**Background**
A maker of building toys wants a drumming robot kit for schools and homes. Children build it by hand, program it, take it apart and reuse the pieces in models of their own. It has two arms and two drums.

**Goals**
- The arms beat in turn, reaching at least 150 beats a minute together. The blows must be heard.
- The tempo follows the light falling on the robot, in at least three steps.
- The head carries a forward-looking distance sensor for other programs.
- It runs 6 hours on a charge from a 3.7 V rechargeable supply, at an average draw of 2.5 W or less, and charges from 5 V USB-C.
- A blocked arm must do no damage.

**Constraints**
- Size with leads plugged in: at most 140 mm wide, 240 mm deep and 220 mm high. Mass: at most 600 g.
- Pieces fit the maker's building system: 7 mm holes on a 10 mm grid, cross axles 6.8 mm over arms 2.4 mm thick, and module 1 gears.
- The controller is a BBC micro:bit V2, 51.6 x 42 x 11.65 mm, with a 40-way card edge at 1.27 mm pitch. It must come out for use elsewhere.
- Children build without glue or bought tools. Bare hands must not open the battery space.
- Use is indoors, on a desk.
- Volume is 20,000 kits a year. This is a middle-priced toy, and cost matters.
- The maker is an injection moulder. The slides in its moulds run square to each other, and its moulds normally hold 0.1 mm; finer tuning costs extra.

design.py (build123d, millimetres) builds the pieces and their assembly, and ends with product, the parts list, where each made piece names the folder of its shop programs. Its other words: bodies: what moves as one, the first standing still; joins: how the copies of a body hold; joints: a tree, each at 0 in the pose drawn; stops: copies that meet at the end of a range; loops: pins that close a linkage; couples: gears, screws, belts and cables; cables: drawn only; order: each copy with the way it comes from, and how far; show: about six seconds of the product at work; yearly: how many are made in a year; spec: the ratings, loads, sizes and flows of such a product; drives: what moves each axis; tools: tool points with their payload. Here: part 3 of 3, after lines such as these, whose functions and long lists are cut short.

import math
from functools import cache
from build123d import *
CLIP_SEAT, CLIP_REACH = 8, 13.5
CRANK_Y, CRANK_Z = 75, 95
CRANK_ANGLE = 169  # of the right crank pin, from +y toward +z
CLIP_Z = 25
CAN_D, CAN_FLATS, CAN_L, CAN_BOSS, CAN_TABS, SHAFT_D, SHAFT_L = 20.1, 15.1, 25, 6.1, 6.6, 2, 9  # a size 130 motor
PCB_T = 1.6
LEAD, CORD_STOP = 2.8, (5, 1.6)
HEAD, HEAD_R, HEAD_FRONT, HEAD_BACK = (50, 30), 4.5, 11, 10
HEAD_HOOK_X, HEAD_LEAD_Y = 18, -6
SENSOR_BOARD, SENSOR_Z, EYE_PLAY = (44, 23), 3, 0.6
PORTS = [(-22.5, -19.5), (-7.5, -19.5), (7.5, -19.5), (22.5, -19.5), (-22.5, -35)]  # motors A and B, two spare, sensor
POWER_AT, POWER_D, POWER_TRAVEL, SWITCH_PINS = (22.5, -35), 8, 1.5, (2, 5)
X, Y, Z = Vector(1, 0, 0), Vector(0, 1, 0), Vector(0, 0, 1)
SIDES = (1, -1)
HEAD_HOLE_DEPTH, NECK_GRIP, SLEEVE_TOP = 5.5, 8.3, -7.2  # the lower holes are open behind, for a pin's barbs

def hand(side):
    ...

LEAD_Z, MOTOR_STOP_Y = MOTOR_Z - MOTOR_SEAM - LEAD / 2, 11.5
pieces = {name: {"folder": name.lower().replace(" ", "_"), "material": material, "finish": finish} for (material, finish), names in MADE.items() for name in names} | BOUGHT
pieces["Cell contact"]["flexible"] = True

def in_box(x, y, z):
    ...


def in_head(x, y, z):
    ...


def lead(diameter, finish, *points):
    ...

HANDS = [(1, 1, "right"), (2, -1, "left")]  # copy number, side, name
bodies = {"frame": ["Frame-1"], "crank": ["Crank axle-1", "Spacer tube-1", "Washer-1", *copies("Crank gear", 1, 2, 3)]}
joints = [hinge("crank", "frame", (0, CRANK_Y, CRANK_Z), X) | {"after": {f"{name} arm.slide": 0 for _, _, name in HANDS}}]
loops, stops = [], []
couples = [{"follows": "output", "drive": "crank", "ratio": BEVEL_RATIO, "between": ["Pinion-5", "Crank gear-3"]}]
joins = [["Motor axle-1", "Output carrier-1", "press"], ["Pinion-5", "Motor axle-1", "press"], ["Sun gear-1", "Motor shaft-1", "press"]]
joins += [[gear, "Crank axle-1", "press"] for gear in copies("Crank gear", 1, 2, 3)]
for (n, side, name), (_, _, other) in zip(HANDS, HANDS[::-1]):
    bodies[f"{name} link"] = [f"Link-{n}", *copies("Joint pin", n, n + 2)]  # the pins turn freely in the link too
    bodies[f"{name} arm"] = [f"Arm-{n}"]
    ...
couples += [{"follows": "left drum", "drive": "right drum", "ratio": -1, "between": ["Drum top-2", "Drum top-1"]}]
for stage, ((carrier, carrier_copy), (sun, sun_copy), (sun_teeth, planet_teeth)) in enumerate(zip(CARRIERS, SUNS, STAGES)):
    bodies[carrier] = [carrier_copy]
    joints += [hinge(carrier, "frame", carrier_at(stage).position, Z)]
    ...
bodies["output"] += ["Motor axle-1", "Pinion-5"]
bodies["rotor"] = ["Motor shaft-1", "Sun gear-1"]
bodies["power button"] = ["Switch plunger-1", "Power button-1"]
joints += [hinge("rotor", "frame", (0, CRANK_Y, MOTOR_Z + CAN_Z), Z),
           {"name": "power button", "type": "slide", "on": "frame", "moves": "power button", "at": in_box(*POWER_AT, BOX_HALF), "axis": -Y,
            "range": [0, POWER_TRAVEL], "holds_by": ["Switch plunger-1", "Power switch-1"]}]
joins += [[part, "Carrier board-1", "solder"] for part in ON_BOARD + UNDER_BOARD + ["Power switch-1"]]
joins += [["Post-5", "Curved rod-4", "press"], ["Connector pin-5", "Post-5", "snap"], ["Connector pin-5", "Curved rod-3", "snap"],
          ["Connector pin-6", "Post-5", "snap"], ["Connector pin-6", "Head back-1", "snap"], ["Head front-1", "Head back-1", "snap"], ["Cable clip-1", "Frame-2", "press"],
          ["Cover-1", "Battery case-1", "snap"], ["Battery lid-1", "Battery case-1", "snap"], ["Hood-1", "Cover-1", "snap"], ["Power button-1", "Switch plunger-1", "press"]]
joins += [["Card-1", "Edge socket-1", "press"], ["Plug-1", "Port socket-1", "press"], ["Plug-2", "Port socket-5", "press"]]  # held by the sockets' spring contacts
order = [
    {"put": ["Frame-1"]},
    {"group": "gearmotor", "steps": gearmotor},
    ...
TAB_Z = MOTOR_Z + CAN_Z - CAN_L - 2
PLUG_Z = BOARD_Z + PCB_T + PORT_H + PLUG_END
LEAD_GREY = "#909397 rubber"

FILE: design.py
# Rails: VBAT, two 18650 cells in parallel, 3.7 V, each with its own 1.1 A resettable fuse and its own protection (DW01A: under- and overvoltage, 2.5 A);
#   the bay takes a cell one way round only. Charged from USB-C, 5 V, at 0.28 A, under a thermistor and only with the switch off.
#   VSYS, VBAT behind the power switch (which is the stop: it cuts the drive), for the bridges (HR8833, a second source of the DRV8833: from 2.7 V, 1.5 A each) and the red lamp's 3.4 V detector.
#   +3V3, from a regulator on VSYS, 0.6 A at most, for the sensor and, through a Schottky diode, the card: the card's own USB lead feeds nothing back.
# Motor: 0.2 A drumming, 1.3 A stalled. Bridge A (card pins P1, P8), a resettable fuse that holds 0.5 A and trips by 1 A, socket A, the motor lead, the motor's thermal protector.
# Echo sensor: card pins P0, P2, sensor socket, the head lead. Light sensor: the card's LED matrix.
cables = [
    lead(LEAD, LEAD_GREY, ((0, CRANK_Y - 9.5, LEAD_Z), -Y), ((0, CRANK_Y - 15.5, LEAD_Z), -Y), ((9.5, 50, 21), (1, 0, 0.25)), ((17, 56.5, 23.5), (0.5, 1, 0.2)),
         ((26, CRANK_Y - CLIP_SEAT, CLIP_Z), X), ((35, CRANK_Y - CLIP_SEAT, CLIP_Z), X), ((45, 79, 21), (0.1, 1, -0.25)), ((46, 130, 15), Y),
         ((41, 161, 18.5), (-0.3, 1, 0.25)), ((31.5, 172.5, 23.5), (-1, 0, 0.3)), (in_box(*PORTS[0], PLUG_Z), -Y)),
    *[lead(1, colour, ((side * CAN_TABS, CRANK_Y - 1, TAB_Z), -Y), ((side * 5, CRANK_Y - 8.7, TAB_Z + 3.5), (-side * 0.6, -0.1, 1)), ((side * 0.6, CRANK_Y - 9.2, LEAD_Z - 0.3), (-side * 0.3, -0.3, 1)))
      for side, colour in zip(SIDES, ("red rubber", "black rubber"))],
    lead(LEAD, LEAD_GREY, *[(in_head(0, HEAD_LEAD_Y, z), Y) for z in (SENSOR_Z - PCB_T, SLEEVE_TOP + CORD_STOP[1] / 2, -HEAD_BACK - 1)],
         ((10, 82, 158), (0.3, 0.2, -1)), ((15, 88, 140), (0.5, 0.3, -0.8)),
         ((23.5, 92, 135.5), (0.6, 0.7, 0.3)), ((29.6, 105, 160), Z), ((20, 105, 177), (-1, 0, 0.7)), ((6, 105, 179.5), (-1, 0, -0.25)), ((-25, 112, 150), (-0.6, 0.3, -1)),
         ((-45, 122, 95), (-0.05, 0.25, -1)), ((-42, 152, 38), (0.4, 0.7, -1)), ((-12, 170, 14), (1, 0.15, -0.25)), ((13, 172.5, 10), X), (in_box(*PORTS[-1], PLUG_Z), -Y)),
]

# A beat: the right crank's angle and the shoulder's rise, as the hand lands, lies on the drum's bosses and leaves them
BEAT = (71, 0), (106, 2.9), (134, 2.9), (CRANK_ANGLE, 0)
TEMPOS = 200, 360, 360, 600, 600, 600  # degrees a second, turn by turn: it drums faster as the light grows

show, crank = [{"move": {"power button": POWER_TRAVEL}, "seconds": 0.4}], 0
for turn, tempo in enumerate(TEMPOS):
    for half, name, other in ((180, "left", "right"), (360, "right", "left")):
        for angle, rise in BEAT:
            before, crank = crank, 360 * turn + half + angle - CRANK_ANGLE
            show += [{"move": {"crank": crank, f"{name} arm.slide": rise, f"{other} arm.slide": 0}, "seconds": (crank - before) / tempo, "steady": True}]

product = {
    "name": "Drumming robot",
    "yearly": 20000,
    "pieces": pieces,
    "bodies": bodies,
    "joins": joins,
    "joints": joints,
    "loops": loops,
    "stops": stops,
    "couples": couples,
    # The motor gives 0.7 mN m, and 2.5 stalled behind bridge and fuses; 100 : 1 at 55% makes 0.04 and 0.14 N m at the crank.
    "drives": [{"joint": "crank", "by": ["Motor can-1", "Motor shaft-1"], "rated": 0.04, "peak": 0.14, "speed": 600}],
    "tools": [{"on": f"Hand axle-{n}", "at": hand(side), "payload_kg": 0} for n, side, _ in HANDS],
    "cables": cables,
    "order": order,
    "show": show,
    "spec": {"grams": 500, "size": [122, 200, 195], "volts": 3.7, "watts": 2.5, "run_hours": 6},
}
